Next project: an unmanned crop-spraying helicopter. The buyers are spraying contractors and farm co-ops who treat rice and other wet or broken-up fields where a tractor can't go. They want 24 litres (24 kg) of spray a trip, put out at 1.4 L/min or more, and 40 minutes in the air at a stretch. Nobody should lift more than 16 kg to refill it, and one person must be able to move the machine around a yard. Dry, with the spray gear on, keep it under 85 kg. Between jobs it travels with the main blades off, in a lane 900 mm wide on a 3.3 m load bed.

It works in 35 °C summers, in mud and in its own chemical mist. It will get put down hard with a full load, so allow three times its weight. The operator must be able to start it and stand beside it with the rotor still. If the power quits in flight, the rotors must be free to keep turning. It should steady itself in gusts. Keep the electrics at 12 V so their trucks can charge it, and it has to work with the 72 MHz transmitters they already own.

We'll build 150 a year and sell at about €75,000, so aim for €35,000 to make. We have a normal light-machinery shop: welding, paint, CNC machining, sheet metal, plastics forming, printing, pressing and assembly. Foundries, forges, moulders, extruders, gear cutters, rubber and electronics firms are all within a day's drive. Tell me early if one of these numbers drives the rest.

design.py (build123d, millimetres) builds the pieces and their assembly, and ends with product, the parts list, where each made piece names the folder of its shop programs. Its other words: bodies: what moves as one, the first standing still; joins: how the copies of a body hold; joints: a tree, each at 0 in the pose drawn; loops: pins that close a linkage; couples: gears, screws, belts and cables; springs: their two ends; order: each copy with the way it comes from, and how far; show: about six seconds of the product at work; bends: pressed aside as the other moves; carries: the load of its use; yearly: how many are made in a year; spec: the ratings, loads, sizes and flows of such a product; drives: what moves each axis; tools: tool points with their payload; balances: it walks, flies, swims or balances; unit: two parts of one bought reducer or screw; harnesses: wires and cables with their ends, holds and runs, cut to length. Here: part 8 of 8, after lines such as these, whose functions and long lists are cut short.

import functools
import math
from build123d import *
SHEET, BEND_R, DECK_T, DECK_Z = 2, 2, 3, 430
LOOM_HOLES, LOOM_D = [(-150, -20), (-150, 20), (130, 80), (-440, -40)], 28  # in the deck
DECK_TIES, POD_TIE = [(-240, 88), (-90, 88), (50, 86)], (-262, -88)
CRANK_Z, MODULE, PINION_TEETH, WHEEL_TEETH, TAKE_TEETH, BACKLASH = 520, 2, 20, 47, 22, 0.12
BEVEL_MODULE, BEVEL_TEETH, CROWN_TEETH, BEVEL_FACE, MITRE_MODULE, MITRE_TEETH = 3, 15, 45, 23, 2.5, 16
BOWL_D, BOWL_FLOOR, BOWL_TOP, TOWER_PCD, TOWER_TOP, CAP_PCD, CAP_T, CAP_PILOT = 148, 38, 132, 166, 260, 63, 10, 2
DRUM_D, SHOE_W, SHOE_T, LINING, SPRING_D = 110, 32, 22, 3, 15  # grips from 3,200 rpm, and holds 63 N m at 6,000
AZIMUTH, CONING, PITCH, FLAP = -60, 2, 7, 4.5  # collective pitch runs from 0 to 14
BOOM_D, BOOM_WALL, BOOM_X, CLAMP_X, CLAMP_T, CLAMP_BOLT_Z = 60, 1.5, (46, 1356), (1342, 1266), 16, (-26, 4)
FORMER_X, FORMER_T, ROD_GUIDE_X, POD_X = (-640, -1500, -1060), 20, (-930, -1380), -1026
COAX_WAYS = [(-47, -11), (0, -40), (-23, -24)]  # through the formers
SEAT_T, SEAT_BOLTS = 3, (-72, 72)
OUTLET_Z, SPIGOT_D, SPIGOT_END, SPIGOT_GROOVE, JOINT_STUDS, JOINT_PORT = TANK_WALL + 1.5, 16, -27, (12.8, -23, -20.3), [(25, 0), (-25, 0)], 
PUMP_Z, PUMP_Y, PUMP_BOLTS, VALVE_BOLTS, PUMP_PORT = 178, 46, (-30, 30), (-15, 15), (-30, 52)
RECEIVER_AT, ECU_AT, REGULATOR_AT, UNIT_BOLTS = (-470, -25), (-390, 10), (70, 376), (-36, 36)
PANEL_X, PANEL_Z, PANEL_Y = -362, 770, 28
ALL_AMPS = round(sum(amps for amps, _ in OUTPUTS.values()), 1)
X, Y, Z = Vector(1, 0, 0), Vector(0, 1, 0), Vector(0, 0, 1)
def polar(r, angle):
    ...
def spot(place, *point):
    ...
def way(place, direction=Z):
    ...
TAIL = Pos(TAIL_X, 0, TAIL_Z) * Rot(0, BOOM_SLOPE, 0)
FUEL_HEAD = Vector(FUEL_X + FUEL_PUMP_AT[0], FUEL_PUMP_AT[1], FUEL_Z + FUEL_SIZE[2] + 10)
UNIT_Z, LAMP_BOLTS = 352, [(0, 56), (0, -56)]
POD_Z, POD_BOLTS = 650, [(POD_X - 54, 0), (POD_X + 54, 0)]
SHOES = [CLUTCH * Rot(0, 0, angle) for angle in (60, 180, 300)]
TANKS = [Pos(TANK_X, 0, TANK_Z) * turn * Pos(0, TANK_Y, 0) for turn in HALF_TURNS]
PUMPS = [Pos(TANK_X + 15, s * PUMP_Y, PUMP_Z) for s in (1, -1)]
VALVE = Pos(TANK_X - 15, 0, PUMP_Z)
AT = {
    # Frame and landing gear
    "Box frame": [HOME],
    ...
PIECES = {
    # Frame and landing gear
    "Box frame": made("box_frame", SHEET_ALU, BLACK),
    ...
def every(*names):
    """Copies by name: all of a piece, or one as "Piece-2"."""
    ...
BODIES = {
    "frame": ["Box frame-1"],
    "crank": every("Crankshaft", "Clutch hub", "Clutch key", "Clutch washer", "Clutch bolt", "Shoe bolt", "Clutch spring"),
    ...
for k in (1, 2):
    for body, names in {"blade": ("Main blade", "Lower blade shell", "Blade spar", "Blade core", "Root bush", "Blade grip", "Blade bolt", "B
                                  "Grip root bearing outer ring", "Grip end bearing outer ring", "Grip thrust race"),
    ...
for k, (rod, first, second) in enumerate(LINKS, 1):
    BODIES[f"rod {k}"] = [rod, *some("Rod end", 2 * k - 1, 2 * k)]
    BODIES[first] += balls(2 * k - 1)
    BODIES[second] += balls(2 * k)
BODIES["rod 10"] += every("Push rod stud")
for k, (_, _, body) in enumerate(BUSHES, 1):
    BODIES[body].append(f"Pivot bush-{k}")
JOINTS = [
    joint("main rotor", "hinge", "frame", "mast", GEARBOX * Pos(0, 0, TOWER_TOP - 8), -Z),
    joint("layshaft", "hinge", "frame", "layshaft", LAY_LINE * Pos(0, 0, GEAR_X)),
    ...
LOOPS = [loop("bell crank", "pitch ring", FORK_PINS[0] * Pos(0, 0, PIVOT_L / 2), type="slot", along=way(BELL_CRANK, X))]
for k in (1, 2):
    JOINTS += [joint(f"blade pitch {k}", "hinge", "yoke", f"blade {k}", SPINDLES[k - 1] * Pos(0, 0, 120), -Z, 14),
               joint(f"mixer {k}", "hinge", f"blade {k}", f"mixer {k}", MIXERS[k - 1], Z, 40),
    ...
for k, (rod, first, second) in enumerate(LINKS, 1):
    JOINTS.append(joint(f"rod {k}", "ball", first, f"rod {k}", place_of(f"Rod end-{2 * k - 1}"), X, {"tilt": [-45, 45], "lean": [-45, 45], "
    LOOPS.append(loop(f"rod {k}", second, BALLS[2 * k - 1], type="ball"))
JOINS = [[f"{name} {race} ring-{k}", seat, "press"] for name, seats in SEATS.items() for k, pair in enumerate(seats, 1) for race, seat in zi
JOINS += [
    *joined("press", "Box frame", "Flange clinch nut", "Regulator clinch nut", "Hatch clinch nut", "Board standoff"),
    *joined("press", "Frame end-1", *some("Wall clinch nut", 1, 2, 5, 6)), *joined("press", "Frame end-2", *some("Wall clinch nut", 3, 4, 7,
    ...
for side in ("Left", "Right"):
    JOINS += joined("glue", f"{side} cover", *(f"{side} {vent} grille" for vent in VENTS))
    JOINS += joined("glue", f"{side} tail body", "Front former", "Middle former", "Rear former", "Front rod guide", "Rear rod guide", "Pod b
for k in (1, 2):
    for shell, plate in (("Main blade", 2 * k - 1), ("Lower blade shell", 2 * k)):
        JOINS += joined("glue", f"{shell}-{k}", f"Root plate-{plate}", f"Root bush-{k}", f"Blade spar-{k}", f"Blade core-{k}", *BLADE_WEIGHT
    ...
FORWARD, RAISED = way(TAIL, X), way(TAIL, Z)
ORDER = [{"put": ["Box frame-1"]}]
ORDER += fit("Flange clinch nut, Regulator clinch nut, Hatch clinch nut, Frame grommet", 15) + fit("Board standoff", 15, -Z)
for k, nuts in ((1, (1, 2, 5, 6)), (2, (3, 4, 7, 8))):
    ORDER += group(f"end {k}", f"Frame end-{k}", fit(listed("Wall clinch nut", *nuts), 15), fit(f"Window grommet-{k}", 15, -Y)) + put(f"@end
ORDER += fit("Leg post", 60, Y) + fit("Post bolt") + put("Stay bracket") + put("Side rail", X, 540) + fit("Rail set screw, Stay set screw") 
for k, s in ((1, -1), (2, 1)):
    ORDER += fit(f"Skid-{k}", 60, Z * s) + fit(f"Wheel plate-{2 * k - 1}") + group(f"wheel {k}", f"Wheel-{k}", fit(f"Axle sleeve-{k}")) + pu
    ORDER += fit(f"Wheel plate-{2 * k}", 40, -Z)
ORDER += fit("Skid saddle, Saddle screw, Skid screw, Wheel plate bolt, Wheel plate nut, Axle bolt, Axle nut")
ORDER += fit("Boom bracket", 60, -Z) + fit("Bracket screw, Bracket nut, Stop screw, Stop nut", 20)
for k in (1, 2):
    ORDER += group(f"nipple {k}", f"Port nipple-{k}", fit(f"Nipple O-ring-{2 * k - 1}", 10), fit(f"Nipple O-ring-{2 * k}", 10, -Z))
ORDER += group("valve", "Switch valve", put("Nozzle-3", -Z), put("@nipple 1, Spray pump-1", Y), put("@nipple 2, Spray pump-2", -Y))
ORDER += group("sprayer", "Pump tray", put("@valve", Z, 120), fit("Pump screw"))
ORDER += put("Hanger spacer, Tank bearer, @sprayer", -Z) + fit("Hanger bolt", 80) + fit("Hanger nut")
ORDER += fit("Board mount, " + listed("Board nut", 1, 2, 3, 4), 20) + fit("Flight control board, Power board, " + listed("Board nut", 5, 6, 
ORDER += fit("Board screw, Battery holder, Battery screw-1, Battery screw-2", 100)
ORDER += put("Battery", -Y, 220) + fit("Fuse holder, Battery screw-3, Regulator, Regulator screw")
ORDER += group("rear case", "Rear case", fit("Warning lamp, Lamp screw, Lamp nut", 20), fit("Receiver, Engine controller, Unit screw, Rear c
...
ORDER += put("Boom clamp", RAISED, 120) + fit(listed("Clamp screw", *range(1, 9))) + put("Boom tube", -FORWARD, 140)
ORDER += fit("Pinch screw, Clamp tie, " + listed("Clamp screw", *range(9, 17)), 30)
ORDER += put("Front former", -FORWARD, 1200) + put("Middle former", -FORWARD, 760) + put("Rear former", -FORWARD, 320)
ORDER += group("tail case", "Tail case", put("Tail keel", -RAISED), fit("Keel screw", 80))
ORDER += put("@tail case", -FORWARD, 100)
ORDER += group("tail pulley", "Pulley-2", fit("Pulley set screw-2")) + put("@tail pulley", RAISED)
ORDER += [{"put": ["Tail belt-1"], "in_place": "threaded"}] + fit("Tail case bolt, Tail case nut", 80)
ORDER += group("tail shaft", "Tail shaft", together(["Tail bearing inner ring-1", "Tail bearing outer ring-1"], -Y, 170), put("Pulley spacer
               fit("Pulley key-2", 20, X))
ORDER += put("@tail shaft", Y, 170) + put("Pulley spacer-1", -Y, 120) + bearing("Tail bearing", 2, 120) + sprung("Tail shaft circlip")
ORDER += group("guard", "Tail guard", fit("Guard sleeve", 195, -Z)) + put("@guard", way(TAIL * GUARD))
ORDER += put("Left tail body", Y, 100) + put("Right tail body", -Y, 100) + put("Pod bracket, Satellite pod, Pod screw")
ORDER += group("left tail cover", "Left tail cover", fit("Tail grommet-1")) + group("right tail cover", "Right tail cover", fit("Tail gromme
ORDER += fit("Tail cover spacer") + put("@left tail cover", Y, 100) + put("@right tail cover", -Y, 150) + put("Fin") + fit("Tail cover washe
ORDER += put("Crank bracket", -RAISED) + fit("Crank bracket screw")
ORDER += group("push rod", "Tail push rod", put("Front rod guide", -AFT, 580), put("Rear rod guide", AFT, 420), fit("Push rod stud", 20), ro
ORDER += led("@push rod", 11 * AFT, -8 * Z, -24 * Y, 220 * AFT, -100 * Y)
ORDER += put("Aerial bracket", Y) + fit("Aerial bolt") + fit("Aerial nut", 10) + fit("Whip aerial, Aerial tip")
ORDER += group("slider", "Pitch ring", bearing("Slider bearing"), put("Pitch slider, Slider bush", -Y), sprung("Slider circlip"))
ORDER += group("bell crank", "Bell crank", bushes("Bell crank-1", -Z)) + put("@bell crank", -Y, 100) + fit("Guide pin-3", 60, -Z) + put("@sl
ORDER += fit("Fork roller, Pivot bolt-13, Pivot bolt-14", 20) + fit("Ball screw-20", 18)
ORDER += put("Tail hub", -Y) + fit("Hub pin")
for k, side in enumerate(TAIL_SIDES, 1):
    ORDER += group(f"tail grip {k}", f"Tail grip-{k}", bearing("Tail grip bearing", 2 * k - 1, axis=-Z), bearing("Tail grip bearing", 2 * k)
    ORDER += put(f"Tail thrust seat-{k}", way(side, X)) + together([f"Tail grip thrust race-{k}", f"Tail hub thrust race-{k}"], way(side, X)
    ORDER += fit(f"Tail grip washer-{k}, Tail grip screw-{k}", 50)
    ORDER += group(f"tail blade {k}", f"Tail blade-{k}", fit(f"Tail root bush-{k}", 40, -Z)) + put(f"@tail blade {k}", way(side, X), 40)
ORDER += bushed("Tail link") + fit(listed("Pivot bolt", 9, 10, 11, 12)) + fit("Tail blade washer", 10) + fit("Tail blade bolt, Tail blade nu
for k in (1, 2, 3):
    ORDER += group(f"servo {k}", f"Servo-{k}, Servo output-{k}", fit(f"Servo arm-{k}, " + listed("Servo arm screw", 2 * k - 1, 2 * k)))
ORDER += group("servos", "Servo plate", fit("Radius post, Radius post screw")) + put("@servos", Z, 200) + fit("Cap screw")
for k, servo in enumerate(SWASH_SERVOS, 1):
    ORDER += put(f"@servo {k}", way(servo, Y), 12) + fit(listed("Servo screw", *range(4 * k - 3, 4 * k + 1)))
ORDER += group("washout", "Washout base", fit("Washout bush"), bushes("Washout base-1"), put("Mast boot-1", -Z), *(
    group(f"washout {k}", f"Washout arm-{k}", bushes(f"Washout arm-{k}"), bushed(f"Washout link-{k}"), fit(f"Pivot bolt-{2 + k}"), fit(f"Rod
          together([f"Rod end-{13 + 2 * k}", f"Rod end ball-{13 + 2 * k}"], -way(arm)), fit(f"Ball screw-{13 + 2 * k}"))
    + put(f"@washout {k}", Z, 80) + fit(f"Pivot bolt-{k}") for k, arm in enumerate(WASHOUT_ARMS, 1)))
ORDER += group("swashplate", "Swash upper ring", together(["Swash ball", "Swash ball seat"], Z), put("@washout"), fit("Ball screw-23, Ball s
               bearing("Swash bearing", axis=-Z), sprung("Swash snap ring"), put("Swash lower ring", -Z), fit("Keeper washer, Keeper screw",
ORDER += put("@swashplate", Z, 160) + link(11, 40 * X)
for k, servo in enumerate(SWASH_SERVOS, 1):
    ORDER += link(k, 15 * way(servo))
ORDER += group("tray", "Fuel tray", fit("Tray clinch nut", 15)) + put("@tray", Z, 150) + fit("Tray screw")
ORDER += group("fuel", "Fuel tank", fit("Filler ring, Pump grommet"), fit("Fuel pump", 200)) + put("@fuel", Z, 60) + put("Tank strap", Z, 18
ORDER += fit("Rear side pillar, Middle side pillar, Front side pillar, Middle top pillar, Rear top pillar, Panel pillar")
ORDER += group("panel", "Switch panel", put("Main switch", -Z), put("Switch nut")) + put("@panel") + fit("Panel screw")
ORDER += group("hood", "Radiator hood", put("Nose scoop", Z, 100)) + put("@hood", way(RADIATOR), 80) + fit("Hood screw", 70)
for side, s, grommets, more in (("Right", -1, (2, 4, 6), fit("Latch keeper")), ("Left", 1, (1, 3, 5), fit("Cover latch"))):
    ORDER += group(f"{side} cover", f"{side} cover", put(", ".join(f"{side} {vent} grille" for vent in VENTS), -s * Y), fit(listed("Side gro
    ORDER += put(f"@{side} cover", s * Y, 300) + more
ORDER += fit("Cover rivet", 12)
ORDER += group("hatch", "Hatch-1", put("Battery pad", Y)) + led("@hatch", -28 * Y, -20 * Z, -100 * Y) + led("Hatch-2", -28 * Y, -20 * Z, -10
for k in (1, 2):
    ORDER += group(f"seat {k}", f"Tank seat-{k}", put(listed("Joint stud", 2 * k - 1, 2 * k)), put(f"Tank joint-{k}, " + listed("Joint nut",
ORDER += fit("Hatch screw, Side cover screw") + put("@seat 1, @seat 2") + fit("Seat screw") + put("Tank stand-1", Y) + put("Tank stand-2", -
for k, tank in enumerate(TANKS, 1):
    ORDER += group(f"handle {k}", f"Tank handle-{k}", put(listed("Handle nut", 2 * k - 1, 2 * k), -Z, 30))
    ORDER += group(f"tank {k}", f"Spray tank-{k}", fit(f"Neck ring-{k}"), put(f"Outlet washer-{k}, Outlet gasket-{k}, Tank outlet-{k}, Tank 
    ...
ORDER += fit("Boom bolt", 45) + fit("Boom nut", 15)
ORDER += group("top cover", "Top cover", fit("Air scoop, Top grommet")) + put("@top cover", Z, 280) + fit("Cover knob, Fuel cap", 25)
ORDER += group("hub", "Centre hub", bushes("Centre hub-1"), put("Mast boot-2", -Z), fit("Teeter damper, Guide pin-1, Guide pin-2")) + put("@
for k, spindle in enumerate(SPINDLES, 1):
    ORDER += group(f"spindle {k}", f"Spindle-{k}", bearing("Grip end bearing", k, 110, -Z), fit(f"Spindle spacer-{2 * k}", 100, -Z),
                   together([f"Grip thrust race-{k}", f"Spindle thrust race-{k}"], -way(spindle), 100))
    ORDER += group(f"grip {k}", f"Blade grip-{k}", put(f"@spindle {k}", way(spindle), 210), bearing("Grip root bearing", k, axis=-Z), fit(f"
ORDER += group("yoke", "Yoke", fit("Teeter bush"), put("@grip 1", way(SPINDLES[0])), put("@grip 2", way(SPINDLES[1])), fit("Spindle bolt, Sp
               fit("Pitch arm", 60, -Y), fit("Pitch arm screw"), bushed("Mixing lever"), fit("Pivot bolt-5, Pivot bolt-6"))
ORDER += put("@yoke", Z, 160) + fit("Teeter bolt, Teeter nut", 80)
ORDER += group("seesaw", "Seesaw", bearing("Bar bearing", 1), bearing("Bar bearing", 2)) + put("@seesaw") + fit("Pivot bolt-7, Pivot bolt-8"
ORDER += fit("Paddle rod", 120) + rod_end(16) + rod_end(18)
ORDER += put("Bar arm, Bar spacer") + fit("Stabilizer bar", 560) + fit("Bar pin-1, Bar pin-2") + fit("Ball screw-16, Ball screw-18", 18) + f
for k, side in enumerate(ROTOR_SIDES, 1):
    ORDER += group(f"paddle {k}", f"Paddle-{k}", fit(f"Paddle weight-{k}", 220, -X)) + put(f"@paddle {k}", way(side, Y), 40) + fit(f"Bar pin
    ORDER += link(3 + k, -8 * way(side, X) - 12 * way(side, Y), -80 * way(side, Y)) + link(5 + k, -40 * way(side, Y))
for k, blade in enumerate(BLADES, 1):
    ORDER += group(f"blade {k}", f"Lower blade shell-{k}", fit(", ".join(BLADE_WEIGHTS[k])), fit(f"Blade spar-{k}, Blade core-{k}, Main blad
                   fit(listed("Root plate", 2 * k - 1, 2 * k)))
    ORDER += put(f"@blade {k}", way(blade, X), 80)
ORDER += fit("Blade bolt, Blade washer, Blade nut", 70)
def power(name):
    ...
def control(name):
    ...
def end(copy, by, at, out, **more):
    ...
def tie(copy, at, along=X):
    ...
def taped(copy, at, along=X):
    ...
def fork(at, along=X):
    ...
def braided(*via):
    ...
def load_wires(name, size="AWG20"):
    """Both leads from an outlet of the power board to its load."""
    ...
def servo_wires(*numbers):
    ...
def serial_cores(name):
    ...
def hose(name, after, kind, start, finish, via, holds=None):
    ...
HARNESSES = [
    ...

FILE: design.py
    {"name": "Switch loom", "after": "@deck",
     "ends": {"board": power("SWITCH"), "FUEL": power("FUEL"), "out4": control(4), "servo4": end("Servo-4", "JST XA 3", (-345, -28, 520), X, row=Y, after="Servo screw-16"),
              "switch": end("Main switch-1", "spade 6.3", (PANEL_X, 0, PANEL_Z - 32), -Z, row=X, pitch=12, after="Panel screw-2"),
              "fuel": end("Fuel pump-1", "JST VH 2", FUEL_HEAD - 16 * X, -X, row=Y, after="Tank strap-1")},
     "holds": {"y1": fork((-154, -22, 404), (1, 0, 2)), "t1": tie("Boom carrier-1", (-240, -70.5, 508), (-2, 0, 1)), "t2": taped("Tray pillar-4", (-314, -54.5, 552), -X),
               "t3": tie("Panel pillar-2", (PANEL_X - 10, -PANEL_Y, 650), Z), "t4": tie("Middle top pillar-1", (-300, 8, 730), Z)},
     "runs": [["board", 175, [-240, -14, 414], [-190, -22, 394], "y1"], ["FUEL", 105, [-195, -12, 388], "y1"], ["out4", 70, "y1"],
              braided("y1", 170, [*LOOM_HOLES[0], DECK_Z], "t1", 95, "t2", 180, [-380, -46, 557], [-394, -38, 592], "t3"), braided("t1", 120, "servo4"),
              ["t3", 90, "switch"], braided("t3", 125, "t4", 105, [-280, 40, 770], "fuel")],
     "wires": [["FUSED", "board.1", "switch.1", "2.5 mm2 silicone red", ALL_AMPS], ["+12V", "board.2", "switch.2", "2.5 mm2 silicone brown", ALL_AMPS], *load_wires("FUEL"), *servo_wires(4)]},
    {"name": "Pod cable", "after": "@deck",
     "ends": {"board": control("POD"), "pod": end("Satellite pod-1", "M8 4", (POD_X + 45, 0, POD_Z + 13), X, after="Pod screw-2")},
     "holds": {"t1": taped("Left tail body-1", (-870, 4, 640.5)), "t2": taped("Left tail body-1", (-770, 4, 642.5)), "t3": taped("Left tail body-1", (-630, 4, 647.5)),
               "t4": taped("Boom carrier-1", (-455, -73.5, 540), -Z), "t5": tie("Deck-1", (*POD_TIE, DECK_Z - DECK_T - 3))},
     "runs": [["pod", 86, "t1", 100.5, "t2", 141, "t3", 255, [-510, -45, 620], "t4", 340, [-434, -42, DECK_Z], [-400, -42, 398], [-328, -40, 396], "t5", 125, "board"]],
     "cables": [{"kind": "4x0.14 screened cable", "d": 4.4, "from": "board", "to": "pod", "cores": serial_cores("POD")}]},
    {"name": "Aerial leads", "after": "@deck",
     "ends": {**{f"in{k}": end("Receiver-1", "SMA", (RECEIVER_AT[0] + x, RECEIVER_AT[1] - 15, UNIT_Z + 22), Z) for k, x in ((1, 16), (2, 2))},
              **{f"whip{k}": end(f"Whip aerial-{k}", "SMA", spot(seat, 0, s * 6.5, 8), way(seat, s * Y), after="Aerial tip-2")
                 for k, s, seat in zip((1, 2), (-1, 1), AT["Whip aerial"])}},
     "holds": {"y1": fork(spot(TAIL, 70, 26, -40), FORWARD), "y2": fork((-446, -40, 440), -Z),
               **{f"t{k}": taped("Boom tube-1", spot(TAIL, x, *polar(BOOM_D / 2 + 2, angle)), FORWARD)
                  for k, (x, angle) in enumerate(((160, -70), (380, -90), (620, -115), (860, -145), (1100, -167)), 1)}},
     "runs": [["whip1", 100, spot(TAIL, 20, 56, -44), "y1"], ["whip2", 75, "y1"], ["y2", 60, "in1"], ["y2", 65, "in2"],
              ["y1", 96, "t1", 225, spot(TAIL, 332, *COAX_WAYS[1]), "t2", 243, "t3", 243, "t4", 243, "t5", 365, *(spot(TAIL, x, *COAX_WAYS[0]) for x in (1192, *CLAMP_X[::-1])), "y2"]],
     "cables": [{"kind": "RG178 coax", "d": 1.8, "from": f"whip{k}", "to": f"in{k}"} for k in (1, 2)]},
    hose("Fuel hose", "Front side pillar-2", "black fuel hose", end("Fuel pump-1", "fitting", FUEL_HEAD + 16 * X, X), end("Engine-1", "fitting", (282, 110, CRANK_Z + 134), -X),
         [76, "t1", 240, [-70, 92, 700], "t2", 180, "t3", 120],
         {"t1": taped("Fuel tank-1", (-130, 56, 764.5), (10, 1, -4)), "t2": taped("Gearcase-1", (0, BOWL_D / 2 + 9, 615), (3, 0, -1)), "t3": taped("Air cleaner case-1", (165, 95.5, 668))}),
]
for k, (side, s) in enumerate((("Left", 1), ("Right", -1)), 1):
    HARNESSES += [hose(f"{side} suction hose", "Seat screw-8", "black PVC hose", end(f"Tank joint-{k}", "fitting", spot(TANKS[k - 1], 0, -26, JOINT_PORT - SEAT_T), -s * Y),
                       end(f"Spray pump-{k}", "fitting", spot(PUMPS[k - 1], PUMP_PORT[0], s * 22, PUMP_PORT[1] - 0.5), s * Y), [195]),
                  hose(f"{side} boom hose", "Boom nut-2", "black PU hose", end("Switch valve-1", "fitting", spot(VALVE, -44, s * 12, PUMP_PORT[1]), -X),
                       end(f"Boom knuckle-{k}", "fitting", spot(AT["Boom knuckle"][k - 1], 12, 22, 0), X), [385, [-190, s * 110, 215], [-205, s * 200, 300]])]


product = {
    "name": "Unmanned crop-spraying helicopter",
    "yearly": 150,
    "pieces": PIECES,
    "bodies": BODIES,
    "joins": JOINS,
    "joints": JOINTS,
    "loops": LOOPS,
    "couples": [
        {"follows": "layshaft", "drive": "main rotor", "ratio": CROWN_TEETH / BEVEL_TEETH, "between": ["Bevel pinion-1", "Crown wheel-1"]},
        {"follows": "input shaft", "drive": "layshaft", "ratio": -WHEEL_TEETH / PINION_TEETH, "between": ["Input pinion-1", "Lay gear-1"]},
        {"follows": "crankshaft", "drive": "input shaft", "between": ["Clutch lining-1", "Clutch drum-1"], "friction": True, "crossed": True},
        {"follows": "tail drive", "drive": "layshaft", "ratio": -WHEEL_TEETH / TAKE_TEETH, "between": ["Tail pinion-1", "Lay gear-1"]},
        {"follows": "belt pulley", "drive": "tail drive", "ratio": -1, "between": ["Mitre output-1", "Mitre input-1"], "unit": True},
        {"follows": "tail rotor", "drive": "belt pulley", "between": ["Pulley-2", "Pulley-1"], "belt": "Tail belt-1"},
    ],
    "springs": [{"copy": f"Clutch spring-{k}", "from": [f"shoe {k}", spot(shoe, 24, 0, SHOE_T / 2)], "to": ["crank", spot(shoe, 44, 0, SHOE_T / 2)]}
                for k, shoe in enumerate(SHOES, 1)],
    "bends": [[damper, "Yoke-1"] for damper in every("Teeter damper")],
    "drives": [
        {"joint": "main rotor", "by": ["Engine-1", "Crankshaft-1"], "rated": 180, "peak": 215, "speed": 5100},  # 6,000 rpm through 7.05 : 1
        *[{"joint": f"swash servo {k}", "by": [f"Servo-{k}", f"Servo output-{k}"], "rated": 3, "peak": 6, "speed": 200} for k in (1, 2, 3)],
        {"joint": "tail servo", "by": ["Servo-4", "Servo output-4"], "rated": 3, "peak": 6, "speed": 200},
        {"joint": "throttle", "by": ["Throttle body-1", "Throttle valve-1"], "rated": 0.5, "peak": 1, "speed": 300},
    ],
    "tools": [{"on": f"Spray tank-{k}", "at": spot(tank, 0, 0, 130), "payload_kg": 12} for k, tank in enumerate(TANKS, 1)],
    "balances": True,
    "order": ORDER,
    "harnesses": HARNESSES,
    "show": [
        {"move": {"main rotor": 180, "teeter": -FLAP, "throttle": 35, "swash servo 1": 18, "swash servo 2": 18, "swash servo 3": 18, "tail servo": 12}, "seconds": 1.5, "steady": True},
        {"move": {"main rotor": 540, "teeter": -FLAP, "swash servo 1": -4, "swash servo 2": 22, "swash servo 3": -4, "tail servo": 0}, "seconds": 1.5, "steady": True},
        {"move": {"main rotor": 900, "teeter": -FLAP, "swash servo 1": 16, "swash servo 2": 0, "swash servo 3": -16, "tail servo": -14}, "seconds": 1.5, "steady": True},
        {"move": {"main rotor": 1260, "teeter": -FLAP, "throttle": -10, "swash servo 1": -12, "swash servo 2": -12, "swash servo 3": -12, "tail servo": 0}, "seconds": 1.5, "steady": True},
    ],
    "carries": [{"on": [tank], "newtons": 120} for tank in every("Spray tank")],
    "spec": {"grams": 69000, "volts": 12, "use": "vehicle, outdoor"},
}
